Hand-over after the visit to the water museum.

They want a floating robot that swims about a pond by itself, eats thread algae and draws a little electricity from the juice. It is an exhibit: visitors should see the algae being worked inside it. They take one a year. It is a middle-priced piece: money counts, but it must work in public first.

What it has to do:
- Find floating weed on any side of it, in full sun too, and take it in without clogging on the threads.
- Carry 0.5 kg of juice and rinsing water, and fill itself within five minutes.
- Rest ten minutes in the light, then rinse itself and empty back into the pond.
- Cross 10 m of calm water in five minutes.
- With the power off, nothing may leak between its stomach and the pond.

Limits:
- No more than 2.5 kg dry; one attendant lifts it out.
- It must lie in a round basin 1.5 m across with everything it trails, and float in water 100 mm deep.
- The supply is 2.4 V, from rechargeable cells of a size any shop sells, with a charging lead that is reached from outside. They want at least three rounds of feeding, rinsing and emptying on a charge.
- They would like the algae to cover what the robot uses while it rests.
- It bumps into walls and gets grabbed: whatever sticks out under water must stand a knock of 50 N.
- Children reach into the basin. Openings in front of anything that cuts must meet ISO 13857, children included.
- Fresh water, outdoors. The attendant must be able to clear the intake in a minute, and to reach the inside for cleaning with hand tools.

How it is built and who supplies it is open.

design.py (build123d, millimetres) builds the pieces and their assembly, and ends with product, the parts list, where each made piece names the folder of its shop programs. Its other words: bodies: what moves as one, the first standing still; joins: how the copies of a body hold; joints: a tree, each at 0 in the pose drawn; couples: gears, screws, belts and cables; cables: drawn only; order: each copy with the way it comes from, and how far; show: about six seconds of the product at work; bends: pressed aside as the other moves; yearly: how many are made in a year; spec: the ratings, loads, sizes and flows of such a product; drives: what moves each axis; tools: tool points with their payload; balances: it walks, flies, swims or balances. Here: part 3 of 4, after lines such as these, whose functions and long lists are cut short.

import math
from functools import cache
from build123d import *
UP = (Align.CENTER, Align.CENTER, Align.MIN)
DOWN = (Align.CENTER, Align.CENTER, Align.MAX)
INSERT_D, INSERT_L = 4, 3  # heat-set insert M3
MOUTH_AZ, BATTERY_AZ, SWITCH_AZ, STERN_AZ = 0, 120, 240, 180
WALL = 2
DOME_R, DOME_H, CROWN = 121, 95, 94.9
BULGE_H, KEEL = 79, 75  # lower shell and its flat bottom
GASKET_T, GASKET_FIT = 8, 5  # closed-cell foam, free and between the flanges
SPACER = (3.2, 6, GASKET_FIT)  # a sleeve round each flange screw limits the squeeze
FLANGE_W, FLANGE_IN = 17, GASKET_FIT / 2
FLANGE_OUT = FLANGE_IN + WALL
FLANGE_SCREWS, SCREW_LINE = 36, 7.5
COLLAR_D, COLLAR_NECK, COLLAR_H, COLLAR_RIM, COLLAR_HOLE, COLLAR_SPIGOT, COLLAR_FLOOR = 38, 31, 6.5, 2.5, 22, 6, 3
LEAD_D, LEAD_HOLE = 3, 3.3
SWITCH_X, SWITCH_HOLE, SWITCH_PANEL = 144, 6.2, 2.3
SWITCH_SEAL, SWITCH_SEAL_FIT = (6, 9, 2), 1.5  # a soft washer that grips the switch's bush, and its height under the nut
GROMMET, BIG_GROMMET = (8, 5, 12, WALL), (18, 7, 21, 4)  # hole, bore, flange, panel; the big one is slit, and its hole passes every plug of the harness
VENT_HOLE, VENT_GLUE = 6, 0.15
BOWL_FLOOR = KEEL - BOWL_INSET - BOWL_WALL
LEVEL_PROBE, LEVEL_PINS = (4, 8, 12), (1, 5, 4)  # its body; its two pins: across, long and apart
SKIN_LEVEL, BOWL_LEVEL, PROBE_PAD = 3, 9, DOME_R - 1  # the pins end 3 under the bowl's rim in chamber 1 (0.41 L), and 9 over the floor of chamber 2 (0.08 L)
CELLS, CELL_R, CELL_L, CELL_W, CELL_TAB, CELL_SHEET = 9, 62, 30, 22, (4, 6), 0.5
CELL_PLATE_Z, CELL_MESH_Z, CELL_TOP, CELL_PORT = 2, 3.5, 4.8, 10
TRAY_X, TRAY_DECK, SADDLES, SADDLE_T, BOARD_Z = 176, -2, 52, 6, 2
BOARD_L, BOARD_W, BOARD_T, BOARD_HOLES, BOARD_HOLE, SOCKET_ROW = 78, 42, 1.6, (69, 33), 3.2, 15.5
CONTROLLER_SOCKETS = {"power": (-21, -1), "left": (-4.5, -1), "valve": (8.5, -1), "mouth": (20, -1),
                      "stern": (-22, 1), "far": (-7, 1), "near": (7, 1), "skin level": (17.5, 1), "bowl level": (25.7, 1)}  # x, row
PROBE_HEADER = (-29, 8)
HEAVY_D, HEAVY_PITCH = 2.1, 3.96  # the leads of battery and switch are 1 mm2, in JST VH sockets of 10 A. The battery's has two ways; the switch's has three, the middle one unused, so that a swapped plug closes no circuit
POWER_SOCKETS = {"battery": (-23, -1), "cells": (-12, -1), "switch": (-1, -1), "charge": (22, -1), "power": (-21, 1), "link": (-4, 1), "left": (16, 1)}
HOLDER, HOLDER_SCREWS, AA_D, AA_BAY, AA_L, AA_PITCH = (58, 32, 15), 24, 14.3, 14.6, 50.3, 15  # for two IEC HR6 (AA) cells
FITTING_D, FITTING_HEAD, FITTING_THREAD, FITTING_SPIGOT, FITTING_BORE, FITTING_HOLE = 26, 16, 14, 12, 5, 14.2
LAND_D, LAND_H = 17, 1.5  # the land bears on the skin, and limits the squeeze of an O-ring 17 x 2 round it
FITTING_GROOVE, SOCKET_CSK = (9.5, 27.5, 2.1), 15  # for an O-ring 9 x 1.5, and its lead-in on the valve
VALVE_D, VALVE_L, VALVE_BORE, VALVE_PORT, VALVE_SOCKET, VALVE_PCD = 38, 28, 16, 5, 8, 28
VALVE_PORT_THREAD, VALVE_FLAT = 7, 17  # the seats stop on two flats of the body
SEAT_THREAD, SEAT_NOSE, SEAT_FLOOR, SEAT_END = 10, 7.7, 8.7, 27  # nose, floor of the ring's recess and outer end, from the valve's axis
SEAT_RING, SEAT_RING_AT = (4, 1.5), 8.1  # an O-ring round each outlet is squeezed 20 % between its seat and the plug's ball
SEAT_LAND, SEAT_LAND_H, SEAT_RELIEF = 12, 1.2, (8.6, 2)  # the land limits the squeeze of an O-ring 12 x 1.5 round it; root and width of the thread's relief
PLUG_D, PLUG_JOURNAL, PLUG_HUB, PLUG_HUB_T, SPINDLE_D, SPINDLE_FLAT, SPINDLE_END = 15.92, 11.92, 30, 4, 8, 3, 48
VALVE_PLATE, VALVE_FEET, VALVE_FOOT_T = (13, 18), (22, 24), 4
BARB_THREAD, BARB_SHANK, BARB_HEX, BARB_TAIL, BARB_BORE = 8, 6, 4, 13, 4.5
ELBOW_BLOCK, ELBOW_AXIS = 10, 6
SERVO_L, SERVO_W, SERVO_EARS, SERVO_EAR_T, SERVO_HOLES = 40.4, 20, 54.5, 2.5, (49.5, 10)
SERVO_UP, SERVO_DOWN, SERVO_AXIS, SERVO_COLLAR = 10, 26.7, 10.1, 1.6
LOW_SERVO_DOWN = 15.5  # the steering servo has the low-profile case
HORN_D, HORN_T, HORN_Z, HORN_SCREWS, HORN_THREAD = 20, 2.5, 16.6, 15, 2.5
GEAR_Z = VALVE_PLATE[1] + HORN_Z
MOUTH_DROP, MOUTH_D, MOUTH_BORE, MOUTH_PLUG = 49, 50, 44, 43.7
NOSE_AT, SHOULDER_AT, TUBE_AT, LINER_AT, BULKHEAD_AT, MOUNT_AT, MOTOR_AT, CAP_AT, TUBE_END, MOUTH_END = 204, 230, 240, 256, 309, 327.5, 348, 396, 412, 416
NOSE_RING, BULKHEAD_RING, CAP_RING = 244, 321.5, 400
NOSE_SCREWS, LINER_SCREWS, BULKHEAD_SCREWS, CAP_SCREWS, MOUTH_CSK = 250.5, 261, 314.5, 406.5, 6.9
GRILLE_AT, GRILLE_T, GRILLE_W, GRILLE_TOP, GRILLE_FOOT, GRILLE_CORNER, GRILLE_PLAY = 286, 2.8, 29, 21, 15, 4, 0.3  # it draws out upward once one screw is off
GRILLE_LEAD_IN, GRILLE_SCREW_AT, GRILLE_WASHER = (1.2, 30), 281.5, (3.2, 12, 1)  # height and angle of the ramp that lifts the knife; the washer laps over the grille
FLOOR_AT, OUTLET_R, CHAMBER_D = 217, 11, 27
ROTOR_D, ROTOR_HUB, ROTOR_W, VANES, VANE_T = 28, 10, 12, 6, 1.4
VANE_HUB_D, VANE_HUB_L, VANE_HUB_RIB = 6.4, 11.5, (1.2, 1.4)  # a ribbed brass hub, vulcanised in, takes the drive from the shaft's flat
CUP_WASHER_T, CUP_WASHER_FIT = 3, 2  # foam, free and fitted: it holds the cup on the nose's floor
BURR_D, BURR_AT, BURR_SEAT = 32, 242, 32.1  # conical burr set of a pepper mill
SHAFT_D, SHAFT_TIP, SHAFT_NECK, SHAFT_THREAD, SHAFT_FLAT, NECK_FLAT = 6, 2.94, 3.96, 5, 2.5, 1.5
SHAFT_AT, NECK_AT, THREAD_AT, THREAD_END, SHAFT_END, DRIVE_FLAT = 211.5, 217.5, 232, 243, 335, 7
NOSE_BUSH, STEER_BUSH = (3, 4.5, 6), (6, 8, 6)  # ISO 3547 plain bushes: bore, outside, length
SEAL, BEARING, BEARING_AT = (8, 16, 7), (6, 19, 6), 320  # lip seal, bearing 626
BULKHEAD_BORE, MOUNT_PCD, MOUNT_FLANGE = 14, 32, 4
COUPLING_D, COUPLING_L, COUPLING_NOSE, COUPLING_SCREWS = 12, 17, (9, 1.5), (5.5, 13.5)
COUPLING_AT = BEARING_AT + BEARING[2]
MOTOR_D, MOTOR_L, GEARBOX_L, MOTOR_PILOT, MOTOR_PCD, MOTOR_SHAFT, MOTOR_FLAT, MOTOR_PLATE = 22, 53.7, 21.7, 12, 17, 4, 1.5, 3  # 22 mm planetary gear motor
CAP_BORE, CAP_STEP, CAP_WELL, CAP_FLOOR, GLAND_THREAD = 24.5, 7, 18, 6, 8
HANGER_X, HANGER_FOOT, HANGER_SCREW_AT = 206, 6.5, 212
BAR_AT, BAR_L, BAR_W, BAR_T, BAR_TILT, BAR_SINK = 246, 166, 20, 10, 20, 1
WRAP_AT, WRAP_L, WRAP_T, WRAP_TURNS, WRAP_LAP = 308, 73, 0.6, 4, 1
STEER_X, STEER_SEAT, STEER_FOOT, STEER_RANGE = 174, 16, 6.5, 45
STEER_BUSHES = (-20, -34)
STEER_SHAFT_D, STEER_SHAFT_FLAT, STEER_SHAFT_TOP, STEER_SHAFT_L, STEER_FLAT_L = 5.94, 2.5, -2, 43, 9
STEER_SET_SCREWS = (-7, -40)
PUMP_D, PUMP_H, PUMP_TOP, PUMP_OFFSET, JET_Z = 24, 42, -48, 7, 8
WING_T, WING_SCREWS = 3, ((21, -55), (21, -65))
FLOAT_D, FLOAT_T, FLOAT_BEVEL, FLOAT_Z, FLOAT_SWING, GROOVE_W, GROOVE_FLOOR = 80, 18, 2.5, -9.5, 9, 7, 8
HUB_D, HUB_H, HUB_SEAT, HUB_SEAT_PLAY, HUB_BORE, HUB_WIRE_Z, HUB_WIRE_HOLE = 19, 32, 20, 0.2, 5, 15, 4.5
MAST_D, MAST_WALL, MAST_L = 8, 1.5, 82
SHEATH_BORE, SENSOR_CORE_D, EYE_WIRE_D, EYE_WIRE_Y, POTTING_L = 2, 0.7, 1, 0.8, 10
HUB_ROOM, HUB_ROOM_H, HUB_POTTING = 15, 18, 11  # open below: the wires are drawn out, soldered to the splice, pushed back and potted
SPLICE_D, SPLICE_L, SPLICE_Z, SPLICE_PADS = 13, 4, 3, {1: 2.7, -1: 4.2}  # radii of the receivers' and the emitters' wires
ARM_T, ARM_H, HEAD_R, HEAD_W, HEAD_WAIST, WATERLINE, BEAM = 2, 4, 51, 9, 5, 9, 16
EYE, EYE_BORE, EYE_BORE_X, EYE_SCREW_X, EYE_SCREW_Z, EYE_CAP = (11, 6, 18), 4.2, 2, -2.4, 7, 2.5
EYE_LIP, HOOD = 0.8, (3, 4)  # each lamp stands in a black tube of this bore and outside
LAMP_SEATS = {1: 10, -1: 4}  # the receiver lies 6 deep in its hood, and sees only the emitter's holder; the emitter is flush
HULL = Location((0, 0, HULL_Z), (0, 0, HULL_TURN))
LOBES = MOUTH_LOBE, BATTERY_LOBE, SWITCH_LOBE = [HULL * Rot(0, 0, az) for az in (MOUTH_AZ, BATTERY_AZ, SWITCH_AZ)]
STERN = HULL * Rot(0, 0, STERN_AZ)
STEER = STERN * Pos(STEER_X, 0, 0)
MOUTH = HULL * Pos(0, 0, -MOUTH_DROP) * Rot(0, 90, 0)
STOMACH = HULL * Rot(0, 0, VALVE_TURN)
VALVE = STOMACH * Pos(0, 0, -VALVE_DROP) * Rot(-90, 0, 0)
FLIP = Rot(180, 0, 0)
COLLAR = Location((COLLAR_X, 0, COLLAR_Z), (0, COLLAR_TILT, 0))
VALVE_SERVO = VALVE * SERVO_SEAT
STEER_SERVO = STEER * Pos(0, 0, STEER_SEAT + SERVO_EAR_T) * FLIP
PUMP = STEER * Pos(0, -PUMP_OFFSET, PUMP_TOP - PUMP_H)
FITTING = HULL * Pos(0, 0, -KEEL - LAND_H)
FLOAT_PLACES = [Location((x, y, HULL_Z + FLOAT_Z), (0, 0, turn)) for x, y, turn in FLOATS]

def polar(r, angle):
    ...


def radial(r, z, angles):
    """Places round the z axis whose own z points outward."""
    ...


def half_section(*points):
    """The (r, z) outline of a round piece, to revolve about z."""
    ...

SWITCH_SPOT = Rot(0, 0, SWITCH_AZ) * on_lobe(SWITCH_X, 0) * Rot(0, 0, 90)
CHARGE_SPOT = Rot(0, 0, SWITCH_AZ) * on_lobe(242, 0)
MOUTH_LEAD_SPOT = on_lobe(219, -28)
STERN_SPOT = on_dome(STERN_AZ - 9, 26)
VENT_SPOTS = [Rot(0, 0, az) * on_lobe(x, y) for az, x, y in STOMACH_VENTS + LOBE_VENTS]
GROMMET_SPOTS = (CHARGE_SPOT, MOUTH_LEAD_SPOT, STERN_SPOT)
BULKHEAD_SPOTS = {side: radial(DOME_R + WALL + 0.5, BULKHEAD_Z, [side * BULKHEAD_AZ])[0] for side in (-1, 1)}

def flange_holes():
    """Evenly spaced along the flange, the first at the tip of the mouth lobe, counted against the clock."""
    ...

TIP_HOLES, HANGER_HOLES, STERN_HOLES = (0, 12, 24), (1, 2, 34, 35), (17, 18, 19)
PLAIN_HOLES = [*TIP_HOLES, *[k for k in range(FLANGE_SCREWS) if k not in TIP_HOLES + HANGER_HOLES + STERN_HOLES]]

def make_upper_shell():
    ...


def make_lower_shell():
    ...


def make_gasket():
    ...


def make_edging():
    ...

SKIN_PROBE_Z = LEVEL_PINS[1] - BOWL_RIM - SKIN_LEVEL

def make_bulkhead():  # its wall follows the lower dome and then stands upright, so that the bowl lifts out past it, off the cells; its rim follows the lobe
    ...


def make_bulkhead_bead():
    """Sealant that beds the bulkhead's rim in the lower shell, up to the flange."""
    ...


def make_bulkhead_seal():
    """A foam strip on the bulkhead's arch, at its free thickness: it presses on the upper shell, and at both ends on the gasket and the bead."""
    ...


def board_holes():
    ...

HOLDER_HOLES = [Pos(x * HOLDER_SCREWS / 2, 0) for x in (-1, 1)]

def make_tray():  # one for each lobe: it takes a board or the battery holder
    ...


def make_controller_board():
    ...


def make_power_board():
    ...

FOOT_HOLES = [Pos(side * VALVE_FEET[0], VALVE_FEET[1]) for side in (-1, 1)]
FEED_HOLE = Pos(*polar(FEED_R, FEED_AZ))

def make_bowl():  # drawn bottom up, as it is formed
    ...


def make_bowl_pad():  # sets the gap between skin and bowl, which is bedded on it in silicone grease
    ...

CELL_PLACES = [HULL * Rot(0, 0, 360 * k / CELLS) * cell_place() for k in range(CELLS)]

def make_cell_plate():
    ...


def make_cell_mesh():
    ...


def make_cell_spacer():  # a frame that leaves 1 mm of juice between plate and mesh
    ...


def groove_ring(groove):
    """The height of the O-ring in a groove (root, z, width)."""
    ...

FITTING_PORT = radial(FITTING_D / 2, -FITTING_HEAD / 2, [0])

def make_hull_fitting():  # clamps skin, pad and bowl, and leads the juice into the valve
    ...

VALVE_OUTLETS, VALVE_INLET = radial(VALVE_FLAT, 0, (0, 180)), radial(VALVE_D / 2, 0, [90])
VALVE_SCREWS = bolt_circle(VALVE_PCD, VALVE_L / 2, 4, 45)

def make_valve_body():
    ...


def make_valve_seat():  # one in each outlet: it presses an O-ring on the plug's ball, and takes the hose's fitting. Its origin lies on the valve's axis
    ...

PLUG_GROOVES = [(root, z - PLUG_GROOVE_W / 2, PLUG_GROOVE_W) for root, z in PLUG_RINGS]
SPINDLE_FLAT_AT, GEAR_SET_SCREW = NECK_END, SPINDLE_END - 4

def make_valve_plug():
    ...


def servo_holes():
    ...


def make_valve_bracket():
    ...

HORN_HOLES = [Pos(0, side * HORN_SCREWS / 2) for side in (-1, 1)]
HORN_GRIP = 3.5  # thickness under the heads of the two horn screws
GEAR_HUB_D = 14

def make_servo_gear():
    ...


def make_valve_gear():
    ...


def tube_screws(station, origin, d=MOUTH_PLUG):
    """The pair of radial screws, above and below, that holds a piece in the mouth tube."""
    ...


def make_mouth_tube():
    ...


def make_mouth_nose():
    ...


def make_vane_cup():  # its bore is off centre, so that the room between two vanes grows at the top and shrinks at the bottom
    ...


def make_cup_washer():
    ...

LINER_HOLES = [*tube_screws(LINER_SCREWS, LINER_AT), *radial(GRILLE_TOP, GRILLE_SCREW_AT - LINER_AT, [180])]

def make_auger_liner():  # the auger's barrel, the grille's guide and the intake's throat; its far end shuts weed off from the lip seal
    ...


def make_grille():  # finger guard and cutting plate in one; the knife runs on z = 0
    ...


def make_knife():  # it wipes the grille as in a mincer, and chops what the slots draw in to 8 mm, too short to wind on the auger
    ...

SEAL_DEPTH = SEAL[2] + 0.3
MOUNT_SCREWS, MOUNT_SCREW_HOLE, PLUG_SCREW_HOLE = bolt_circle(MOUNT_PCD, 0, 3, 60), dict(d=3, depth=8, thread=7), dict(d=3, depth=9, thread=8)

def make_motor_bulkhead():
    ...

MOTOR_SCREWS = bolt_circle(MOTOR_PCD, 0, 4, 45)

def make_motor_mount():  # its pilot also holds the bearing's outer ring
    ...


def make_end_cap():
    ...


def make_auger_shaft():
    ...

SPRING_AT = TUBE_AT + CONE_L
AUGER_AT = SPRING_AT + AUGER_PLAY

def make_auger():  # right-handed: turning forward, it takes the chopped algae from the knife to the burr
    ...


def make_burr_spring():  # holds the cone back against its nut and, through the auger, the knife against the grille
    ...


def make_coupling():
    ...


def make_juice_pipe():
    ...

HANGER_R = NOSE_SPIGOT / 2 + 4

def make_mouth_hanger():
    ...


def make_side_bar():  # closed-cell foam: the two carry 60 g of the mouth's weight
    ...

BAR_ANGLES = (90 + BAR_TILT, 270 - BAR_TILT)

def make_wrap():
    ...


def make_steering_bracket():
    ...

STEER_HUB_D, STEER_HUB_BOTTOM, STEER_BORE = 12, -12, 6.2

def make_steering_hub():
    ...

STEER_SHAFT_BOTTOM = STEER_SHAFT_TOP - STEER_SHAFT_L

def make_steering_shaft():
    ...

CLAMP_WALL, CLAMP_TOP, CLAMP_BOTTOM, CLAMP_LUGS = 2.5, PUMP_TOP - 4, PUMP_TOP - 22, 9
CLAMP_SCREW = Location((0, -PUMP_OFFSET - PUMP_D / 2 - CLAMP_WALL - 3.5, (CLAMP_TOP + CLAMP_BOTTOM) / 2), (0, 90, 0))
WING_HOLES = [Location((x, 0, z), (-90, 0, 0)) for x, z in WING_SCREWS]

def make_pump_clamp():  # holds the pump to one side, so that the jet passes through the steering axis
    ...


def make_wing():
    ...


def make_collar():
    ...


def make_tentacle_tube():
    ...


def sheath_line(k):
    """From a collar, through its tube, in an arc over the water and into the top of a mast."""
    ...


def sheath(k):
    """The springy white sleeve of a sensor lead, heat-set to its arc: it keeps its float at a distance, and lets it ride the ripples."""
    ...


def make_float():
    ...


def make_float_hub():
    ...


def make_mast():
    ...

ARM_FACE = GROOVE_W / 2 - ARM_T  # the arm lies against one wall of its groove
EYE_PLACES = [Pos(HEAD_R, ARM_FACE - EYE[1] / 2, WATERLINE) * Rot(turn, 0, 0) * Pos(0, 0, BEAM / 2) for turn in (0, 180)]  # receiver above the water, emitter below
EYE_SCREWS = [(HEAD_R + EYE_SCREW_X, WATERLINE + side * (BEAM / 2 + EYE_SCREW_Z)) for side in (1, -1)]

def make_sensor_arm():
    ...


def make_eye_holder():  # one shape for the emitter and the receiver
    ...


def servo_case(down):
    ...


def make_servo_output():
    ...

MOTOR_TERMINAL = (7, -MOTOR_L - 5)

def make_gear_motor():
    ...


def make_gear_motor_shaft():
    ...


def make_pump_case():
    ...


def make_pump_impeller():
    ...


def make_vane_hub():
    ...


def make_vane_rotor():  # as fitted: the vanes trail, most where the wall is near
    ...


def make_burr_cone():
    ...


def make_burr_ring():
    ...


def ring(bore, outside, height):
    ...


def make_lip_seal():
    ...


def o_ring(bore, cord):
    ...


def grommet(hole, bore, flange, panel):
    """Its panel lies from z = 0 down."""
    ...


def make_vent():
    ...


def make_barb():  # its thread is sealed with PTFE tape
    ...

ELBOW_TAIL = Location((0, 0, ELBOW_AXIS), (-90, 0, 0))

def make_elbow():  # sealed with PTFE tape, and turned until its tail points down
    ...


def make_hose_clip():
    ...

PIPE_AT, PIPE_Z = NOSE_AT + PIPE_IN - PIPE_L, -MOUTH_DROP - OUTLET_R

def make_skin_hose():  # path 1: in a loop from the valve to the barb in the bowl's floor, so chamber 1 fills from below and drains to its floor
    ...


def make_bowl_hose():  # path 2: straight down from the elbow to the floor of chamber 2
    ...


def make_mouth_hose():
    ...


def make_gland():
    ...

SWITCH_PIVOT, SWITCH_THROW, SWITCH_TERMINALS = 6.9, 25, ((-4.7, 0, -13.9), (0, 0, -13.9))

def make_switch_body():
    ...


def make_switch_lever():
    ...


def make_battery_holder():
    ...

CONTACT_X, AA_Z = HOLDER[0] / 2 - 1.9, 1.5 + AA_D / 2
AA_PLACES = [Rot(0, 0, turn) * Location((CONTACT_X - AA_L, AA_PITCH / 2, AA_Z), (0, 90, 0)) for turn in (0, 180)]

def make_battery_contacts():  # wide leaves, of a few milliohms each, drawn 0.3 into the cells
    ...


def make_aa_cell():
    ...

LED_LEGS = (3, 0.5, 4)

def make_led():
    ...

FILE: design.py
def eye_potting(seat):
    """Fills a holder behind its lamp, round the legs, the solder joints and the wires, and stands over its end as a drop."""
    depth = EYE[2] - seat - 1
    with BuildPart() as potting:
        with Locations((0, 0, EYE_CAP - EYE[1] / 2)):
            Sphere(EYE[1] / 2)
        split(bisect_by=Plane.XY)
        Cylinder(EYE_BORE / 2, depth, align=DOWN)
        with Locations((0, 0, -depth)):
            Box(*LED_LEGS, rotation=(0, 0, 90), align=UP, mode=Mode.SUBTRACT)
        with Locations((0, 0, LED_LEGS[2] - depth)), GridLocations(0, 2 * EYE_WIRE_Y, 1, 2):
            Cylinder(EYE_WIRE_D / 2, EYE[2], align=UP, mode=Mode.SUBTRACT)
    return potting.part


def make_level_probe():  # its pins stand clear of what it is bonded to, so that a wet film doesn't bridge them
    with BuildPart() as probe:
        with BuildSketch():
            RectangleRounded(*LEVEL_PROBE[:2], 1)
        extrude(amount=LEVEL_PROBE[2])
        with GridLocations(0, LEVEL_PINS[2], 1, 2):
            Cylinder(LEVEL_PINS[0] / 2, LEVEL_PINS[1], align=DOWN)
    return probe.part


def plug(width, thickness, *steps):
    """A wire-to-wire connector, a sleeved fuse or a probe along z."""
    with BuildPart() as housing:
        z = 0
        for length, slim in steps:
            with BuildSketch(Plane.XY.offset(z)):
                RectangleRounded(width - slim, thickness - slim, 1)
            extrude(amount=length)
            z += length
    return housing.part


MOUTH_PLUG_L, CHARGE_PLUG_L, STERN_PLUG_L, FAR_PLUG_L, FUSE_L = 32, 16, 15, 15, 18
PROBE_T, PROBE_L = 3, 14


# ---------------------------------------------------------------- fasteners, to their standards' sizes
def screw(d, length, head_d, head_h, tapping=False):
    tip = [(0, -length), (0.1 * d, -length), (d / 2, 0.8 * d - length)] if tapping else [(0, -length), (0.38 * d, -length), (d / 2, 0.12 * d - length)]
    section = half_section(*tip, (d / 2, 0), (head_d / 2, 0), (head_d / 2, 0.3 * head_h), (0.42 * head_d, 0.7 * head_h), (0.27 * head_d, head_h), (0, head_h))
    with BuildPart() as part:
        revolve(section, Axis.Z)
        with BuildSketch(Plane.XY.offset(head_h)):
            RegularPolygon(d / 3, 6, major_radius=False)
        extrude(amount=-0.6 * head_h, mode=Mode.SUBTRACT)
    return part.part


def countersunk_screw(length):
    section = half_section((0, -length), (1.2, -length), (1.5, 0.3 - length), (1.5, -1.86), (3.36, 0), (0, 0))
    with BuildPart() as part:
        revolve(section, Axis.Z)
        with BuildSketch():
            RegularPolygon(1, 6, major_radius=False)
        extrude(amount=-1.1, mode=Mode.SUBTRACT)
    return part.part

def make_set_screw():  # fitted with thread locker
    with BuildPart() as part:
        Cylinder(1.5, 4, align=DOWN)
        with BuildSketch():
            RegularPolygon(0.75, 6, major_radius=False)
        extrude(amount=-1.5, mode=Mode.SUBTRACT)
    return part.part


def nut(d, flats, height, flange=0):
    with BuildPart() as part:
        with BuildSketch():
            RegularPolygon(flats / 2, 6, major_radius=False)
        extrude(amount=height)
        if flange:
            Cylinder(flange / 2, 0.7, align=UP)
        Hole(d / 2)
    return part.part


def make_insert():
    with BuildPart() as insert:
        Cylinder(INSERT_D / 2, INSERT_L, align=DOWN)
        Hole(3 / 2)
    return insert.part


def make_splice():
    with BuildPart() as splice:
        Cylinder(SPLICE_D / 2, SPLICE_L, align=UP)
    return splice.part


def make_hub_potting():
    with BuildPart() as potting:
        Cylinder(HUB_ROOM / 2, HUB_POTTING, align=UP)
        with Locations((0, 0, SPLICE_Z)):
            Cylinder(SPLICE_D / 2, SPLICE_L, align=UP, mode=Mode.SUBTRACT)
        with BuildSketch(Plane.XY.offset(SPLICE_Z + SPLICE_L)):  # it is cast round the sheath's cores and the twelve wires
            Circle(SHEATH_BORE / 2)
            with PolarLocations(0, 3), Locations(*[(r, side * EYE_WIRE_Y) for r in SPLICE_PADS.values() for side in (-1, 1)]):
                Circle(EYE_WIRE_D / 2)
        extrude(amount=HUB_POTTING, mode=Mode.SUBTRACT)
    return potting.part


# ---------------------------------------------------------------- where things go
def station(z):
    return MOUTH * Pos(0, 0, z)


def on_flange(k, z):
    return HULL * Pos(*flange_holes()[k], z)


def board_place(lobe_place):
    return lobe_place * Pos(TRAY_X, 0, BOARD_Z)


def set_screw_on(flat, z):
    """A set screw 4 long whose tip bears on a flat."""
    return radial(flat + 4, z, [0])[0]


BATTERY = BATTERY_LOBE * Pos(TRAY_X, 0, TRAY_DECK)
SWITCH = HULL * SWITCH_SPOT * Pos(0, 0, -SWITCH_PANEL)
MOTOR = station(MOTOR_AT) * FLIP
SERVO_GEAR = VALVE_SERVO * Pos(0, 0, HORN_Z)
SEATS = [VALVE * outlet * Pos(0, 0, -VALVE_FLAT) for outlet in VALVE_OUTLETS]
BARBS = [STOMACH * FEED_HOLE * Pos(0, 0, -BOWL_FLOOR), SEATS[1] * Pos(0, 0, SEAT_END), FITTING * FITTING_PORT[0]]
ELBOW = SEATS[0] * Pos(0, 0, SEAT_END)
CLIPS = [*[barb * Pos(0, 0, BARB_HEX + 3) for barb in BARBS], station(PIPE_AT + 5) * Pos(OUTLET_R, 0, 0), ELBOW * ELBOW_TAIL * Location((0, 0, ELBOW_BLOCK / 2 + 3), (0, 0, 180))]
VENTS = [HULL * spot * Pos(0, 0, VENT_GLUE) for spot in VENT_SPOTS]
SWITCH_NUT = HULL * SWITCH_SPOT * Pos(0, 0, SWITCH_SEAL_FIT)
COLLARS = [place * COLLAR for place in LOBES]
TUBES = [place * Pos(0, 0, -COLLAR_FLOOR) for place in COLLARS]
BULKHEAD_GROMMETS = [place * spot for place in LOBES for spot in BULKHEAD_SPOTS.values()]
HEADS = [place * Rot(0, 0, 120 * k) for place in FLOAT_PLACES for k in range(3)]
EYES = [head * eye for head in HEADS for eye in EYE_PLACES]
EYE_SCREW_PLACES = [head * Location((x, ARM_FACE - EYE[1], z), (90, 0, 0)) for head in HEADS for x, z in EYE_SCREWS]
LAMP_PLACES = {side: Pos(EYE_BORE_X, 0, seat + 1) * FLIP * Rot(0, 0, 90) for side, seat in LAMP_SEATS.items()}
GRILLE_SCREW = MOUTH * radial(GRILLE_TOP, GRILLE_SCREW_AT, [180])[0]
MOUTH_SCREWS = [MOUTH * place for z in (LINER_SCREWS, BULKHEAD_SCREWS, NOSE_SCREWS, CAP_SCREWS) for place in tube_screws(z, 0, MOUTH_D - 0.2)]
HANGER_SCREWS = [MOUTH * place for place in radial(HANGER_R, HANGER_SCREW_AT, (90, 270))]
BARS = [MOUTH * place for place in radial(MOUTH_D / 2 - BAR_SINK, BAR_AT + BAR_L / 2, BAR_ANGLES)]
INSERTS = [VALVE * radial(GEAR_HUB_D / 2, GEAR_SET_SCREW, [0])[0], *[STEER * radial(STEER_HUB_D / 2, z, [0])[0] for z in STEER_SET_SCREWS],
           *[station(LINER_AT) * place * Pos(0, 0, -0.2) for place in LINER_HOLES]]
MOUTH_CONNECTOR = HULL * Location((282, -63, 8), (180, 0, 45))
CHARGE_PLUG = SWITCH_LOBE * Location((256, 0, 41), (0, 92, 0))
STERN_PLUG = STERN * Location((157, 0, 61), (0, -62, 0)) * Rot(0, 0, 90)
INNER_STERN_PLUG = HULL * Rot(0, 0, 152) * Location((102, 0, 26), (90, 0, 0))  # lets the upper shell come off
FAR_PLUG = BATTERY_LOBE * Location((148, -22, 22), (0, 90, 0))  # lets the upper shell come off
FUSE = BATTERY_LOBE * Location((188, 24, 7), (0, -90, 0))
PROBE = MOUTH_LOBE * Pos(TRAY_X - (SADDLES + SADDLE_T + PROBE_T) / 2, 0, -16.5) * FLIP  # on the tray's saddle, just over the lobe's floor
LEVEL_PROBES = [MOUTH_LOBE * Pos(PROBE_PAD - LEVEL_PROBE[0] / 2, 0, SKIN_PROBE_Z),  # chamber 1: on the mouth lobe's bulkhead; chamber 2: on a leg of the valve bracket
                STOMACH * Location((VALVE_FEET[0], VALVE_PLATE[0] - LEVEL_PROBE[0] / 2, BOWL_LEVEL + LEVEL_PINS[1] - BOWL_FLOOR), (0, 0, 90))]

if __name__ == "__main__":
    bulkhead, bead, strip, tray, collar, tube = make_bulkhead(), make_bulkhead_bead(), make_bulkhead_seal(), make_tray(), make_collar(), make_tentacle_tube()
    spacer, plate, mesh, potting = make_cell_spacer(), make_cell_plate(), make_cell_mesh(), ring(LEAD_D, MAST_D - 2 * MAST_WALL, POTTING_L)
    foam, hub, mast, arm, eye, led = make_float(), make_float_hub(), make_mast(), make_sensor_arm(), make_eye_holder(), make_led()
    servo_output, barb, clip, bar, aa_cell = make_servo_output(), make_barb(), make_hose_clip(), make_side_bar(), make_aa_cell()
    small_grommet, big_grommet, bush, mouth_ring, small_ring = grommet(*GROMMET), grommet(*BIG_GROMMET), ring(*STEER_BUSH), o_ring(40, 2), o_ring(9, 1.5)
    flange_screw, bracket_screw, long_screw = (screw(3, length, 5.7, 1.65) for length in (14, 20, 25))  # the two long ones stand proud
    pan_screw, foot_screw, hanger_screw, small_screw, eye_screw = screw(3, 10, 5.6, 2.4), screw(3, 12, 5.6, 2.4), screw(4, 12, 8, 3.1), screw(2.5, 6, 5, 2.1), screw(2, 8, 4, 1.6)
    tapping_screw, holder_screw = screw(2.9, 9.5, 5.5, 2.4, True), screw(2.2, 6.5, 4.2, 1.8, True)
    tube_screw, set_screw, flange_nut = countersunk_screw(10), make_set_screw(), nut(3, 5.5, 3.7, 8)
    insert, splice, sleeve, vent, hub_potting = make_insert(), make_splice(), ring(*SPACER), make_vent(), make_hub_potting()
    valve_seat, seat_ring, land_ring, level_probe = make_valve_seat(), o_ring(*SEAT_RING), o_ring(SEAT_LAND, 1.5), make_level_probe()
    hood, lamp_sleeve = (ring(*HOOD, LAMP_SEATS[side] - EYE_LIP) for side in (1, -1))
    receiver_potting, emitter_potting = (eye_potting(LAMP_SEATS[side]) for side in (1, -1))
    stern_plug = plug(9, 5, (7, 0), (STERN_PLUG_L - 7, 0.8))
    assembly = Compound(children=[
        HULL * FLIP * make_lower_shell(),  # Lower shell-1
        HULL * make_upper_shell(),  # Upper shell-1
        HULL * Pos(0, 0, -GASKET_T / 2) * make_gasket(),  # Gasket-1
        *[on_flange(k, -FLANGE_IN) * sleeve for k in range(FLANGE_SCREWS)],  # Flange spacer
        HULL * make_edging(),  # Edging-1
        *[on_flange(k, -FLANGE_OUT) * FLIP * flange_screw for k in PLAIN_HOLES],  # Flange screw
        *[on_flange(k, -FLANGE_OUT - HANGER_FOOT) * FLIP * bracket_screw for k in HANGER_HOLES[::3]],  # Bracket screw
        *[on_flange(k, -FLANGE_OUT) * FLIP * bracket_screw for k in STERN_HOLES],  # Bracket screw
        *[on_flange(k, -FLANGE_OUT - HANGER_FOOT) * FLIP * long_screw for k in HANGER_HOLES[1:3]],  # Long screw
        *[on_flange(k, FLANGE_OUT) * flange_nut for k in (*PLAIN_HOLES, *HANGER_HOLES)],  # Flange nut
        *[on_flange(k, FLANGE_OUT + STEER_FOOT) * flange_nut for k in STERN_HOLES],  # Flange nut
        *[place * bulkhead for place in LOBES],  # Bulkhead
        *[place * bead for place in LOBES],  # Bulkhead bead
        *[place * strip for place in LOBES],  # Bulkhead seal
        *[place * big_grommet for place in BULKHEAD_GROMMETS],  # Bulkhead grommet
        *[HULL * spot * small_grommet for spot in GROMMET_SPOTS],  # Shell grommet
        *[place * vent for place in VENTS],  # Vent
        *[place * Pos(TRAY_X, 0, 0) * tray for place in LOBES],  # Tray
        board_place(MOUTH_LOBE) * make_controller_board(),  # Controller board-1
        board_place(SWITCH_LOBE) * make_power_board(),  # Power board-1
        *[board_place(place) * hole * Pos(0, 0, BOARD_T) * tapping_screw for place in (MOUTH_LOBE, SWITCH_LOBE) for hole in board_holes()],  # Board screw
        BATTERY * make_battery_holder(),  # Battery holder-1
        BATTERY * make_battery_contacts(),  # Battery contacts-1
        *[BATTERY * hole * Pos(0, 0, 1.5) * holder_screw for hole in HOLDER_HOLES],  # Holder screw
        *[BATTERY * place * aa_cell for place in AA_PLACES],  # AA cell
        FUSE * plug(9, 4, (3, 1.4), (FUSE_L - 6, 0), (3, 1.4)),  # Battery fuse-1
        PROBE * plug(PROBE_T, 8, (PROBE_L, 0)),  # Leak probe-1
        *[place * level_probe for place in LEVEL_PROBES],  # Level probe
        SWITCH * make_switch_body(),  # Switch body-1
        SWITCH * make_switch_lever(),  # Switch lever-1
        SWITCH_NUT * Pos(0, 0, -(SWITCH_SEAL[2] + SWITCH_SEAL_FIT) / 2) * ring(*SWITCH_SEAL),  # Switch seal-1
        SWITCH_NUT * nut(6, 8, 2),  # Switch nut-1
        CHARGE_PLUG * plug(7, 4.5, (7, 1), (CHARGE_PLUG_L - 7, 0)),  # Charge plug-1
        MOUTH_CONNECTOR * plug(7.5, 5.5, (6, 1.5), (11, 0), (MOUTH_PLUG_L - 17, 0.6)),  # Mouth connector-1
        *[place * stern_plug for place in (STERN_PLUG, INNER_STERN_PLUG)],  # Stern connector
        FAR_PLUG * plug(8, 4.5, (7, 0), (FAR_PLUG_L - 7, 0.8)),  # Tentacle connector-1
        *[place * spacer for place in CELL_PLACES],  # Cell spacer
        *[place * Pos(0, 0, CELL_PLATE_Z) * plate for place in CELL_PLACES],  # Cell plate
        *[place * Pos(0, 0, CELL_MESH_Z) * mesh for place in CELL_PLACES],  # Cell mesh
        STOMACH * Pos(0, 0, WALL - KEEL) * make_bowl_pad(),  # Bowl pad-1
        STOMACH * FLIP * make_bowl(),  # Bowl-1
        FITTING * make_hull_fitting(),  # Hull fitting-1
        FITTING * Pos(0, 0, LAND_H / 2) * o_ring(LAND_D, 2),  # Keel O-ring-1
        FITTING * Pos(0, 0, groove_ring(FITTING_GROOVE)) * small_ring,  # Fitting O-ring-1
        STOMACH * Pos(0, 0, -BOWL_FLOOR) * nut(FITTING_THREAD, 21, 7),  # Fitting nut-1
        VALVE * make_valve_body(),  # Valve body-1
        VALVE * make_valve_plug(),  # Valve plug-1
        VALVE * Pos(0, 0, groove_ring(PLUG_GROOVES[0])) * o_ring(13, 1.5),  # Plug O-ring-1
        VALVE * Pos(0, 0, groove_ring(PLUG_GROOVES[1])) * small_ring,  # Journal O-ring-1
        *[place * valve_seat for place in SEATS],  # Valve seat
        *[place * Pos(0, 0, SEAT_RING_AT) * seat_ring for place in SEATS],  # Seat O-ring
        *[place * Pos(0, 0, VALVE_FLAT + SEAT_LAND_H / 2) * land_ring for place in SEATS],  # Outlet O-ring
        VALVE * make_valve_bracket(),  # Valve bracket-1
        *[VALVE * place * Pos(0, 0, VALVE_PLATE[1] - VALVE_L / 2) * pan_screw for place in VALVE_SCREWS],  # Valve screw
        *[STOMACH * hole * Pos(0, 0, VALVE_FOOT_T - BOWL_FLOOR) * foot_screw for hole in FOOT_HOLES],  # Foot screw
        VALVE * Pos(0, 0, GEAR_Z) * make_valve_gear(),  # Valve gear-1
        VALVE * set_screw_on(SPINDLE_FLAT, GEAR_SET_SCREW) * set_screw,  # Set screw-1
        VALVE_SERVO * servo_case(SERVO_DOWN),  # Valve servo-1
        VALVE_SERVO * servo_output,  # Valve servo horn-1
        *[VALVE_SERVO * hole * Pos(0, 0, SERVO_EAR_T) * tapping_screw for hole in servo_holes()],  # Servo screw
        SERVO_GEAR * make_servo_gear(),  # Servo gear-1
        *[SERVO_GEAR * hole * Pos(0, 0, HORN_GRIP) * small_screw for hole in HORN_HOLES],  # Horn screw
        *[place * barb for place in BARBS],  # Hose barb
        ELBOW * make_elbow(),  # Hose elbow-1
        *[place * clip for place in CLIPS],  # Hose clip
        STOMACH * make_bowl_hose(),  # Bowl hose-1
        STOMACH * make_skin_hose(),  # Skin hose-1
        HULL * make_mouth_hose(),  # Mouth hose-1
        HULL * make_mouth_hanger(),  # Mouth hanger-1
        *[place * hanger_screw for place in HANGER_SCREWS],  # Hanger screw
        station(NOSE_AT) * make_mouth_nose(),  # Mouth nose-1
        station(PIPE_AT) * Pos(OUTLET_R, 0, 0) * make_juice_pipe(),  # Juice pipe-1
        station(FLOOR_AT - NOSE_BUSH[2]) * ring(*NOSE_BUSH),  # Nose bush-1
        station(FLOOR_AT) * make_vane_cup(),  # Vane cup-1
        station(FLOOR_AT) * make_vane_rotor(),  # Vane rotor-1
        station(FLOOR_AT + (ROTOR_W - VANE_HUB_L) / 2) * make_vane_hub(),  # Vane hub-1
        station(BURR_AT - (CUP_WASHER_T + CUP_WASHER_FIT) / 2) * make_cup_washer(),  # Cup washer-1
        station(TUBE_AT) * make_mouth_tube(),  # Mouth tube-1
        station(LINER_AT) * make_auger_liner(),  # Auger liner-1
        station(BULKHEAD_AT) * make_motor_bulkhead(),  # Motor bulkhead-1
        station(CAP_AT) * make_end_cap(),  # End cap-1
        station(MOUTH_END) * make_gland(),  # Cable gland-1
        *[station(z) * mouth_ring for z in (NOSE_RING, BULKHEAD_RING, CAP_RING)],  # Mouth O-ring
        *[place * tube_screw for place in MOUTH_SCREWS],  # Tube screw
        station(BURR_AT) * make_burr_ring(),  # Burr ring-1
        station(TUBE_AT) * make_burr_cone(),  # Burr cone-1
        station(SPRING_AT) * make_burr_spring(),  # Burr spring-1
        station(TUBE_AT) * FLIP * nut(SHAFT_THREAD, 8, 6.2),  # Burr nut-1
        station(SHAFT_AT) * make_auger_shaft(),  # Auger shaft-1
        station(AUGER_AT) * make_auger(),  # Auger-1
        station(GRILLE_AT) * FLIP * make_knife(),  # Knife-1
        station(GRILLE_AT) * make_grille(),  # Grille-1
        GRILLE_SCREW * ring(*GRILLE_WASHER),  # Grille washer-1
        GRILLE_SCREW * Pos(0, 0, GRILLE_WASHER[2]) * screw(3, 6, 5.6, 2.4),  # Grille screw-1
        station(BULKHEAD_AT + SEAL_DEPTH) * FLIP * make_lip_seal(),  # Lip seal-1
        station(BEARING_AT) * ring(BEARING[0], 10.2, BEARING[2]),  # Bearing inner ring-1
        station(BEARING_AT) * ring(10.3, *BEARING[1:]),  # Bearing outer ring-1
        station(COUPLING_AT) * make_coupling(),  # Coupling-1
        MOUTH * set_screw_on(SHAFT_FLAT, COUPLING_AT + COUPLING_SCREWS[0]) * set_screw,  # Set screw-2
        MOUTH * set_screw_on(MOTOR_FLAT, COUPLING_AT + COUPLING_SCREWS[1]) * set_screw,  # Set screw-3
        station(MOUNT_AT) * make_motor_mount(),  # Motor mount-1
        *[station(MOUNT_AT + MOUNT_FLANGE) * place * pan_screw for place in MOUNT_SCREWS],  # Mount screw
        MOTOR * make_gear_motor(),  # Gear motor-1
        MOTOR * make_gear_motor_shaft(),  # Gear motor shaft-1
        *[MOTOR * place * Pos(0, 0, MOTOR_PLATE) * small_screw for place in MOTOR_SCREWS],  # Motor screw
        *[place * bar for place in BARS],  # Side bar
        station(WRAP_AT) * make_wrap(),  # Wrap-1
        STERN * make_steering_bracket(),  # Steering bracket-1
        *[STEER * Pos(0, 0, z) * bush for z in STEER_BUSHES],  # Steering bush
        STEER_SERVO * servo_case(LOW_SERVO_DOWN),  # Steering servo-1
        STEER_SERVO * servo_output,  # Steering servo horn-1
        *[STEER_SERVO * hole * FLIP * tapping_screw for hole in servo_holes()],  # Servo screw
        STEER * make_steering_hub(),  # Steering hub-1
        *[STEER_SERVO * hole * Pos(0, 0, HORN_Z + HORN_GRIP) * small_screw for hole in HORN_HOLES],  # Horn screw
        STEER * Pos(0, 0, STEER_SHAFT_BOTTOM) * make_steering_shaft(),  # Steering shaft-1
        *[STEER * set_screw_on(STEER_SHAFT_FLAT, z) * set_screw for z in STEER_SET_SCREWS],  # Set screw
        *[place * insert for place in INSERTS],  # Insert
        STEER * make_pump_clamp(),  # Pump clamp-1
        STEER * CLAMP_SCREW * Pos(0, 0, CLAMP_LUGS / 2) * flange_screw,  # Clamp screw-1
        STEER * CLAMP_SCREW * Pos(0, 0, -CLAMP_LUGS / 2) * FLIP * flange_nut,  # Clamp nut-1
        PUMP * make_pump_case(),  # Pump-1
        PUMP * make_pump_impeller(),  # Pump impeller-1
        STEER * Location((0, WING_T / 2, 0), (90, 0, 0)) * make_wing(),  # Wing-1
        *[STEER * hole * Pos(0, 0, WING_T / 2) * tapping_screw for hole in WING_HOLES],  # Wing screw
        *[place * collar for place in COLLARS],  # Collar
        *[place * tube for place in TUBES],  # Tentacle tube
        sheath(0),  # Mouth sheath-1
        sheath(1),  # Battery sheath-1
        sheath(2),  # Switch sheath-1
        *[place * Pos(0, 0, HUB_SEAT + MAST_L - POTTING_L) * potting for place in FLOAT_PLACES],  # Potting
        *[place * Pos(0, 0, SPLICE_Z) * splice for place in FLOAT_PLACES],  # Splice
        *[place * hub_potting for place in FLOAT_PLACES],  # Hub potting
        *[place * foam for place in FLOAT_PLACES],  # Float
        *[place * hub for place in FLOAT_PLACES],  # Float hub
        *[place * Pos(0, 0, HUB_SEAT) * mast for place in FLOAT_PLACES],  # Mast
        *[head * Location((0, GROOVE_W / 2, 0), (90, 0, 0)) * arm for head in HEADS],  # Sensor arm
        *[place * eye for place in EYES],  # Eye holder
        *[place * eye_screw for place in EYE_SCREW_PLACES],  # Eye screw
        *[place * Pos(EYE_BORE_X, 0, EYE_LIP) * hood for place in EYES[0::2]],  # Receiver hood
        *[place * Pos(EYE_BORE_X, 0, EYE_LIP) * lamp_sleeve for place in EYES[1::2]],  # Emitter sleeve
        *[place * LAMP_PLACES[1] * led for place in EYES[0::2]],  # Receiver
        *[place * LAMP_PLACES[-1] * led for place in EYES[1::2]],  # Emitter
        *[place * Pos(EYE_BORE_X, 0, EYE[2]) * receiver_potting for place in EYES[0::2]],  # Receiver potting
        *[place * Pos(EYE_BORE_X, 0, EYE[2]) * emitter_potting for place in EYES[1::2]],  # Eye potting
    ])


# ---------------------------------------------------------------- cables
def point(place, x=0, y=0, z=0):
    return [round(v, 2) for v in (place * Pos(x, y, z)).position]


def way(place, x=0, y=0, z=1):
    return [round(v, 4) for v in ((place * Pos(x, y, z)).position - place.position).normalized()]


def stop(place, spot, heading=None, body="hull"):
    """A point of a cable; without a heading, the cable passes it on the way from the point before to the next."""
    return body, point(place, *spot), heading and way(place, *heading)


def stops(place, *spots, body="hull"):
    return [stop(place, spot, body=body) for spot in spots]


def back(route):
    return [(body, at, heading and [-v for v in heading]) for body, at, heading in route[::-1]]


def cable(d, colour, *route):
    through = []
    for k, (body, at, heading) in enumerate(route):
        before, here, after = (Vector(route[min(max(k + step, 0), len(route) - 1)][1]) for step in (-1, 0, 1))
        legs = [leg.normalized() for leg in (here - before, after - here) if leg.length]
        through.append([body, at, heading or [round(v, 3) for v in sum(legs, Vector()).normalized()]])
    return {"d": d, "finish": colour + " plastic", "through": through}


def ribbon(d, colours, across, *route):
    """Two or three cores side by side, or four in a square; they start out spread along across."""
    cores, across = [cable(d, colour) for colour in colours], Vector(across)
    columns = 2 if len(cores) == 4 else len(cores)
    rows = len(cores) // columns
    for body, at, heading in cable(d, colours[0], *route)["through"]:
        along = Vector(heading).normalized()
        across = (across - along * across.dot(along)).normalized()
        for k, core in enumerate(cores):
            aside = across * (k % columns - (columns - 1) / 2) + along.cross(across) * (k // columns - (rows - 1) / 2)
            core["through"].append([body, point(Pos(Vector(at) + aside * 1.05 * d)), heading])
    return cores


def socket(lobe_place, sockets, name, pin=0):
    """Upward out of a socket on a board."""
    x, row = sockets[name]
    return [stop(board_place(lobe_place), (x + pin, row * SOCKET_ROW, BOARD_T + z), (0, 0, 1)) for z in (0, 7)]


def controller(name):
    return socket(MOUTH_LOBE, CONTROLLER_SOCKETS, name)


def power(name, pin=0):
    return socket(SWITCH_LOBE, POWER_SOCKETS, name, pin)


def probe_lead(k):
    return [stop(LEVEL_PROBES[k], (0, 0, LEVEL_PROBE[2] + z), (0, 0, 1)) for z in (0, 5)]


def outward(spot, x=0, y=0):
    """Through a grommet, along its z."""
    return [stop(spot, (x, y, z), (0, 0, 1)) for z in (-7, 3)]


def into_lobe(lobe_place, side, slot):
    return outward(lobe_place * BULKHEAD_SPOTS[side], *polar(1.8, slot))

def rim(r, z, *azimuths):
    return stops(HULL, *[(*polar(r, az), z) for az in azimuths])


def in_gap(az, r, inset=6):
    """A point in chamber 1, between skin and bowl."""
    return stop(HULL, (*polar(r, az), -(BULGE_H - inset) * math.sqrt(1 - (r / (DOME_R - inset)) ** 2)))


def tab(cell, side):
    """Away from the solder tab of a cell's plate (-1) or mesh (1)."""
    return stop(CELL_PLACES[cell], (0, side * (CELL_W / 2 + CELL_TAB[1] - 1.5), (CELL_MESH_Z if side > 0 else CELL_PLATE_Z) + 1), (1, 0, 0))


FLOAT_BODIES = ("mouth float", "battery float", "switch float")
SHEATHS = ("Mouth sheath", "Battery sheath", "Switch sheath")


def tentacle(k):
    """From under a collar, through the sheath and down the mast into the float's hub."""
    line = sheath_line(k)
    inside = [stop(COLLARS[k], (0, 0, -COLLAR_SPIGOT - 4), (0, 0, 1))]
    inside += [stop(Pos(), tuple(line @ (n / 24)), tuple(line % (n / 24)), FLOAT_BODIES[k] if n > 8 else "hull") for n in range(25)]
    return [*inside, stop(FLOAT_PLACES[k], (0, 0, SPLICE_Z + SPLICE_L), (0, 0, -1), FLOAT_BODIES[k])]


def eye_wire(head, side, colour, offset):
    """Up from the splice, out of the hub, along a groove, and in a loop to the back of the receiver (1) or the emitter (-1)."""
    place, body = HEADS[head], FLOAT_BODIES[head // 3]
    x, y, z = HEAD_R + EYE_BORE_X, ARM_FACE - EYE[1] / 2 + offset, HUB_WIRE_Z + 0.7 * side
    mouth, edge = WATERLINE + side * (BEAM / 2 + EYE[2]), FLOAT_D / 2 + 1.2
    route = [*[((SPLICE_PADS[side], offset, level), (0, 0, 1)) for level in (SPLICE_Z + SPLICE_L, HUB_POTTING)], ((HUB_ROOM / 2, offset, z), (1, 0, 0)), ((HUB_D / 2, offset, z), (1, 0, 0)),
             ((edge - 6, y, z - 1), (1, 0, 0)), ((edge, y, z - 1 + 6 * side), (0, 0, side)), ((edge, y, mouth + 3 * side), (0, 0, side)),
             (((edge + x) / 2, y, mouth + side * (3 + (x - edge) / 2)), (1, 0, 0)), ((x, y, mouth + 3 * side), (0, 0, -side)), ((x, y, WATERLINE + side * (BEAM / 2 + LAMP_SEATS[side] + 5)), (0, 0, -side))]
    return cable(EYE_WIRE_D, colour, *[stop(place, spot, heading, body) for spot, heading in route])


def cell_bus(colour, side, r, inset, last):
    """From tab to tab round the gap, on all plates (-1) or all meshes (1), and from the last cell up to the power board."""
    cells = [(last + k) % CELLS for k in range(1, CELLS + 1)]
    az, top = [360 * cell / CELLS + side * 13 for cell in cells], SWITCH_AZ - 22 - 2 * side
    links = [cable(1, colour, tab(cell, side), *[in_gap(start + turn, r, inset) for turn in (5, 20, 33)], *back([tab((cell + 1) % CELLS, side)])) for cell, start in zip(cells[:-1], az)]
    climb = [in_gap(az[-1] + (top - az[-1]) * part, radius) for part, radius in ((0, 84), (0.4, 98), (0.8, 108), (1, 114))]
    over = [*rim(113.5, 4, top), *rim(108, 21, top + 2), *rim(104, 23, SWITCH_AZ - 14 - side)]
    return [*links, cable(1, colour, tab(last, side), *climb, *over, *into_lobe(SWITCH_LOBE, -1, 180 - 30 * side), *stops(SWITCH_LOBE, (150, -19 + side, 29)), *back(power("cells", -side)))]


def pole(side):
    return stop(BATTERY, (HOLDER[0] / 2, side * AA_PITCH / 2, AA_Z), (1, 0, 0))


def battery_wire(colour, side):
    """From the fuse (1) or the holder's minus pole (-1) to the power board."""
    start = [stop(FUSE, (0, 0, FUSE_L), (0, 0, 1))] if side > 0 else [pole(side), *stops(BATTERY_LOBE, (220, 7, 11), (204, 22, 16), (170, 21, 16))]
    return cable(HEAVY_D, colour, *start, *stops(BATTERY_LOBE, (139, 23 + 2 * side, 14 - 2 * side)), *back(into_lobe(BATTERY_LOBE, 1, 90 * side)), *rim(103, 14 + 1.3 * side, 139), *rim(108, 9 + 1.3 * side, 160, 180, 200), *rim(102 + 1.5 * side, 12 + side, 221),
                 *into_lobe(SWITCH_LOBE, -1, -60 * side), *stops(SWITCH_LOBE, (142, -21 - 1.5 * side, 21 + side)), *back(power("battery", HEAVY_PITCH / 2 * side)))


WIRE_COLOURS = (("red", 1), ("black", -1))
PAIR, SERVO_CORES, QUAD = ("red", "black"), ("black", "red", "orange"), ("white",) * 4

# Rails. Cells: nine biosolar cells in parallel, as they share one juice: 0.17 V, some 7 microwatts, gold plus and copper minus, into the harvester on the power board.
#   It stores about 3 microwatts: that shows the principle, and is far too little to run on. The red plug does the charging, at 0.09 A, which the cells bear without end.
#   Battery: 2 NiMH AA cells, 2.4 V, 4.8 Wh, with a resettable strap fuse of 5.5 A in the holder's lead. The loop has 0.12 ohm: 2.6 A with the auger at its rating, 4 A at 1.9 V in a jam.
#   A supervisor shuts the converter off below 1.85 V, and lets it start again at 2.3 V. A feed, wash and emptying takes 0.9 Wh; the controller starts none under 2.4 V, and shuts the valve before it rests.
#   5 V, 1.2 A (1.5 A peak): the boost converter on the power board, behind the toggle switch, which so cuts every drive; red four-core harness to the controller, in the only six-way plugs.
#   The controller switches the servos' and the sensors' 5 V, and holds the converter on by a core of that harness. When it lets go, everything is dead but a timer, which
#   wakes it every 10 minutes: 1 microwatt asleep, and about 0.1 milliwatt with a look round at each waking, which is about what the battery loses by itself.
# Gear motor (0.9 A; a comparator chops its H-bridge at 1.35 A, 0.45 N m, and the same shunt finds a jam): red and black lead, red connector, black loop. Valve servo (1.2 A stalled): timer output, three-core lead.
#   Steering servo (1.2 A stalled, timer output) and pump (0.2 A, MOSFET): white lead and blue connectors. The program runs one motor at a time.
#   Infrared emitters (950 nm, 20 mA, pulsed), three in series on each float, and its three hooded receivers in parallel: four white cores in each sheath; the left one by way of the power board.
#   The receivers work into 150 ohm, which takes 30 mA where full sun gives 8; a capacitor passes only the pulse to the analogue input, and each broken beam takes a third off it.
#   A level probe in each chamber (digital inputs, two-core leads): the first ends a feed, the second ends a wash at 0.5 L in all, and bars all intake until an emptying has cleared it.
#   The light sensor sits on the controller, and the leak probe under it; the servos' potentiometers are the only encoders, and there are no brakes.
# Each lead to the upper shell has a loop and a plug inside the hull, so that the shell lifts far enough to unplug it, and comes off.
CABLES = [
    cable(3, "red", *power("power"), *stops(SWITCH_LOBE, (143, 21, 21)), *back(into_lobe(SWITCH_LOBE, 1, 90)), *rim(103, 14, 261), *rim(112, 8, 282, 300, 318), *rim(103, 14, 339),
          *into_lobe(MOUTH_LOBE, -1, 270), *stops(MOUTH_LOBE, (143, -21, 21)), *back(controller("power"))),
    cable(2, "red", *power("link"), *stops(SWITCH_LOBE, (154, 19, 27)), *back(into_lobe(SWITCH_LOBE, 1, 210)), *rim(101, 18, 261), *rim(109, 12, 282, 300, 318), *rim(101, 18, 339),
          *into_lobe(MOUTH_LOBE, -1, 150), *stops(MOUTH_LOBE, (154, -19, 27)), *back(controller("left"))),
    cable(HEAVY_D, "red", pole(1), *stops(BATTERY_LOBE, (214, 15.5, 7), (205, 23.5, 7)), stop(FUSE, (0, 0, 0), (0, 0, 1))),
    *[battery_wire(colour, side) for colour, side in WIRE_COLOURS],
    *[cable(HEAVY_D, colour, *power("switch", HEAVY_PITCH * side), *stops(SWITCH_LOBE, *[(x, y + 1.3 * side, z) for x, y, z in ((182, -16, 20), (192, -13, 28), (186, -9, 38), (172, -7, 35), (153, -3, 24))]),
            stop(SWITCH, (*terminal[:2], terminal[2] - 8), (0, 0, 1)), stop(SWITCH, terminal, (0, 0, 1))) for (colour, side), terminal in zip(WIRE_COLOURS, SWITCH_TERMINALS)],
    *[cable(1.6, colour, *power("charge", 1.25 * side), *stops(SWITCH_LOBE, *[(x, y + side, z) for x, y, z in ((208, -14, 20), (219, -13, 10), (221, -10, -5), (228, -2, -11), (232, 0, 2))]),
            *outward(HULL * CHARGE_SPOT, -side), *stops(SWITCH_LOBE, (249, 1.25 * side, 36)), stop(CHARGE_PLUG, (0, 1.25 * side, 0), (0, 0, 1))) for colour, side in WIRE_COLOURS],
    *cell_bus("red", -1, 86, 5, 6), *cell_bus("black", 1, 92, 8, 5),
    *ribbon(1.6, PAIR, way(MOUTH_LOBE, 1, 0, 0), *controller("mouth"), *stops(MOUTH_LOBE, (207, -8, 20), (221, 5, 14), (226, 11, -1), (226, 0, -12), (223, -10, -2)),
            *outward(HULL * MOUTH_LEAD_SPOT), *stops(HULL, (243, -45, 25), (268, -54, 21)), stop(MOUTH_CONNECTOR, (0, 0, 0), (0, 0, 1))),
    cable(LEAD_D, "black", stop(MOUTH_CONNECTOR, (0, 0, MOUTH_PLUG_L), (0, 0, 1)), *stops(HULL, (303, -75, -46), (337, -84, -58), (368, -81, -62), (402, -63, -60), (432, -36, -55), (444, -13, -51)),
          *[stop(station(z), (0, 0, 0), (0, 0, -1)) for z in (MOUTH_END + 12, MOUTH_END - CAP_FLOOR)]),
    *[cable(1, colour, stop(station(MOUTH_END - CAP_FLOOR), (0.6 * side, 0, 0), (0, 0, -1)), stop(MOTOR, (side * MOTOR_TERMINAL[0], 0, MOTOR_TERMINAL[1] + 1), (side, 0, 0.4))) for colour, side in WIRE_COLOURS],
    *ribbon(1, PAIR, way(MOUTH_LOBE, 0, 1, 0), *[stop(board_place(MOUTH_LOBE), (*PROBE_HEADER, BOARD_T + z), (0, 0, 1)) for z in (0, 10)], *stops(MOUTH_LOBE, (140, 5, 20), (132, 1, 9), (132, 0, -4), (140, 0, -9)),
            stop(PROBE, (0, 0, 0), (0, 0, 1))),
    *ribbon(SENSOR_CORE_D, PAIR, way(MOUTH_LOBE, 0, 1, 0), *probe_lead(0), *stops(MOUTH_LOBE, (112, 6, 21), (109, 15, 20)), *into_lobe(MOUTH_LOBE, 1, 295),
            *stops(MOUTH_LOBE, (146, 19, 15), (172, 19, 19), (189, 17, 19)), *back(controller("skin level"))),
    *ribbon(SENSOR_CORE_D, PAIR, way(STOMACH, 1, 0, 0), *probe_lead(1), *stops(STOMACH, (29, 10.5, -23), (44, 2, -6), (60, -22, 9), (72, -62, 11), (72, -80, 14)), *into_lobe(MOUTH_LOBE, 1, 350),
            *stops(MOUTH_LOBE, (146, 24, 14), (172, 23, 16), (196, 20, 17)), *back(controller("bowl level"))),
    *ribbon(1, SERVO_CORES, way(VALVE_SERVO, 0, 1, 0), stop(VALVE_SERVO, (SERVO_AXIS, 0, 4 - SERVO_DOWN), (1, 0, 0)),
            *stops(STOMACH, (-26, -5, 22), (-14, -7, 35), (18, -16, 36), (32, -58, 26)), *into_lobe(MOUTH_LOBE, -1, 60), *stops(MOUTH_LOBE, (141, -14, 23), (162, -10, 28)), *back(controller("valve"))),
    *ribbon(1, SERVO_CORES, way(STEER_SERVO, 0, 1, 0), stop(STEER_SERVO, (SERVO_AXIS, 0, 4 - LOW_SERVO_DOWN), (1, 0, 0)), *stops(STERN, (191, 0, 37), (180, 1, 47)), stop(STERN_PLUG, (1.5, 0, 0), (0, 0, 1))),
    *ribbon(1.2, PAIR, way(STEER, 0, 1, 0), stop(PUMP, (0, -7, PUMP_H), (0, 0, 1), "steering"), *stops(STEER, (4, -22, -24), (6, -24, 6), (2, -17, 34), (-5, -7, 50)), stop(STERN_PLUG, (-2, 0, 0), (0, 0, 1))),
    cable(LEAD_D, "white", stop(STERN_PLUG, (0, 0, STERN_PLUG_L), (0, 0, 1)), *stops(STERN, (131, -7, 66), (134, -17, 52), (134, -21, 37)), *back(outward(HULL * STERN_SPOT)), *rim(99, 23, 164), stop(INNER_STERN_PLUG, (0, 0, 0), (0, 0, 1))),
    cable(LEAD_D, "white", stop(INNER_STERN_PLUG, (0, 0, STERN_PLUG_L), (0, 0, 1)), *rim(103, 28, 132, 112), *rim(104, 25, 90, 65, 42),
          *rim(100, 18, 22), *into_lobe(MOUTH_LOBE, 1, 90), *stops(MOUTH_LOBE, (144, 21, 22)), *back(controller("stern"))),
    *ribbon(SENSOR_CORE_D, QUAD, way(MOUTH_LOBE, 1, 0, 0), *controller("near"),
            *stops(MOUTH_LOBE, (180, 13, 29), (152, 12, 40), (134, -4, 41), (150, -19, 38), (182, -9, 29), (203, -2, 27)), *tentacle(0)),
    *ribbon(SENSOR_CORE_D, QUAD, way(MOUTH_LOBE, 1, 0, 0), *controller("far"),
            *stops(MOUTH_LOBE, (157, 19, 28)), *back(into_lobe(MOUTH_LOBE, 1, 210)), *rim(94, 26, 19), *rim(88, 48, 42), *rim(84, 56, 60), *rim(88, 48, 78), *rim(94, 26, 101),
            *into_lobe(BATTERY_LOBE, -1, 0), stop(FAR_PLUG, (0, 0, 0), (0, 0, 1))),
    *ribbon(SENSOR_CORE_D, QUAD, way(BATTERY_LOBE, 0, 1, 0), stop(FAR_PLUG, (0, 0, FAR_PLUG_L), (0, 0, 1)),
            *stops(BATTERY_LOBE, (182, -12, 32), (175, 3, 41), (160, 9, 35), (166, 5, 23), (186, 1, 21), (203, 0, 25)), *tentacle(1)),
    *ribbon(SENSOR_CORE_D, QUAD, way(SWITCH_LOBE, 1, 0, 0), *power("left"), *stops(SWITCH_LOBE, (187, 15, 26), (175, 12, 39), (163, 7, 36), (165, 4, 24), (183, 3, 19), (203, 1, 24)), *tentacle(2)),
    *[eye_wire(head, side, colour, EYE_WIRE_Y * offset) for head in range(len(HEADS)) for side in (1, -1) for colour, offset in WIRE_COLOURS],
]


# ---------------------------------------------------------------- order of assembly
def some(name, first, last=None):
    return [f"{name}-{k}" for k in range(first, (last or first) + 1)]


def put(copies, place=None, side=(0, 0, 1), travel=30):
    """One step: the copies come from that side of a place."""
    step = {"put": [copies] if isinstance(copies, str) else copies}
    return step | {"from": way(place, *side), "travel": travel} if place else step


def each(name, first, places, side=(0, 0, 1), travel=20):
    return [put(f"{name}-{first + k}", place, side, travel) for k, place in enumerate(places)]


def steered(copies, place, *moves):
    """One step of several straight moves, from the copies' place outward."""
    return put(copies) | {"path": [[round(v, 2) for v in (place * Pos(*move)).position - place.position] for move in moves]}


def laid(copies, how):
    return put(copies) | {"in_place": how}


def group(name, steps, place=None, side=(0, 0, 1), travel=60):
    return [{"group": name, "steps": steps}, put("@" + name, place, side, travel)]


BELOW, ALONG_X = (0, 0, -1), (1, 0, 0)
PLAIN = len(PLAIN_HOLES)
EYE_PARTS = (("Receiver hood", "Receiver", "Receiver potting"), ("Emitter sleeve", "Emitter", "Eye potting"))


def cell_steps(k):
    place = CELL_PLACES[k - 1]
    return group(f"cell {k}", [put(f"Cell spacer-{k}"), put(f"Cell plate-{k}", place, BELOW, 10), put(f"Cell mesh-{k}", place, travel=10)], place)


def bulkhead_steps(k):
    grommets = each("Bulkhead grommet", 2 * k - 1, BULKHEAD_GROMMETS[2 * k - 2:2 * k], BELOW)
    return [*group(f"bulkhead {k}", [put(f"Bulkhead-{k}"), *grommets], LOBES[k - 1], (0.2, 0, 1)), laid(f"Bulkhead bead-{k}", "poured"), put(f"Bulkhead seal-{k}", HULL)]


def float_steps(k):
    steps = [put(f"Float-{k}"), put(f"Float hub-{k}", HULL), put(f"Mast-{k}", HULL)]
    for head in range(3 * k - 2, 3 * k + 1):
        eyes = []
        for number, sleeve, lamp, potting in ((2 * head - 1, *EYE_PARTS[0]), (2 * head, *EYE_PARTS[1])):
            filled = [put(f"Eye holder-{number}"), *[put(f"{name}-{head}", EYES[number - 1], travel=25) for name in (sleeve, lamp)], laid(f"{potting}-{head}", "poured")]
            eyes += [*group(f"eye {number}", filled, HEADS[head - 1], (0, -1, 0), 15), put(f"Eye screw-{number}", EYE_SCREW_PLACES[number - 1], travel=12)]
        steps += group(f"head {head}", [put(f"Sensor arm-{head}"), *eyes], HULL)
    return group(f"float {k}", steps, HULL, BELOW, 20)
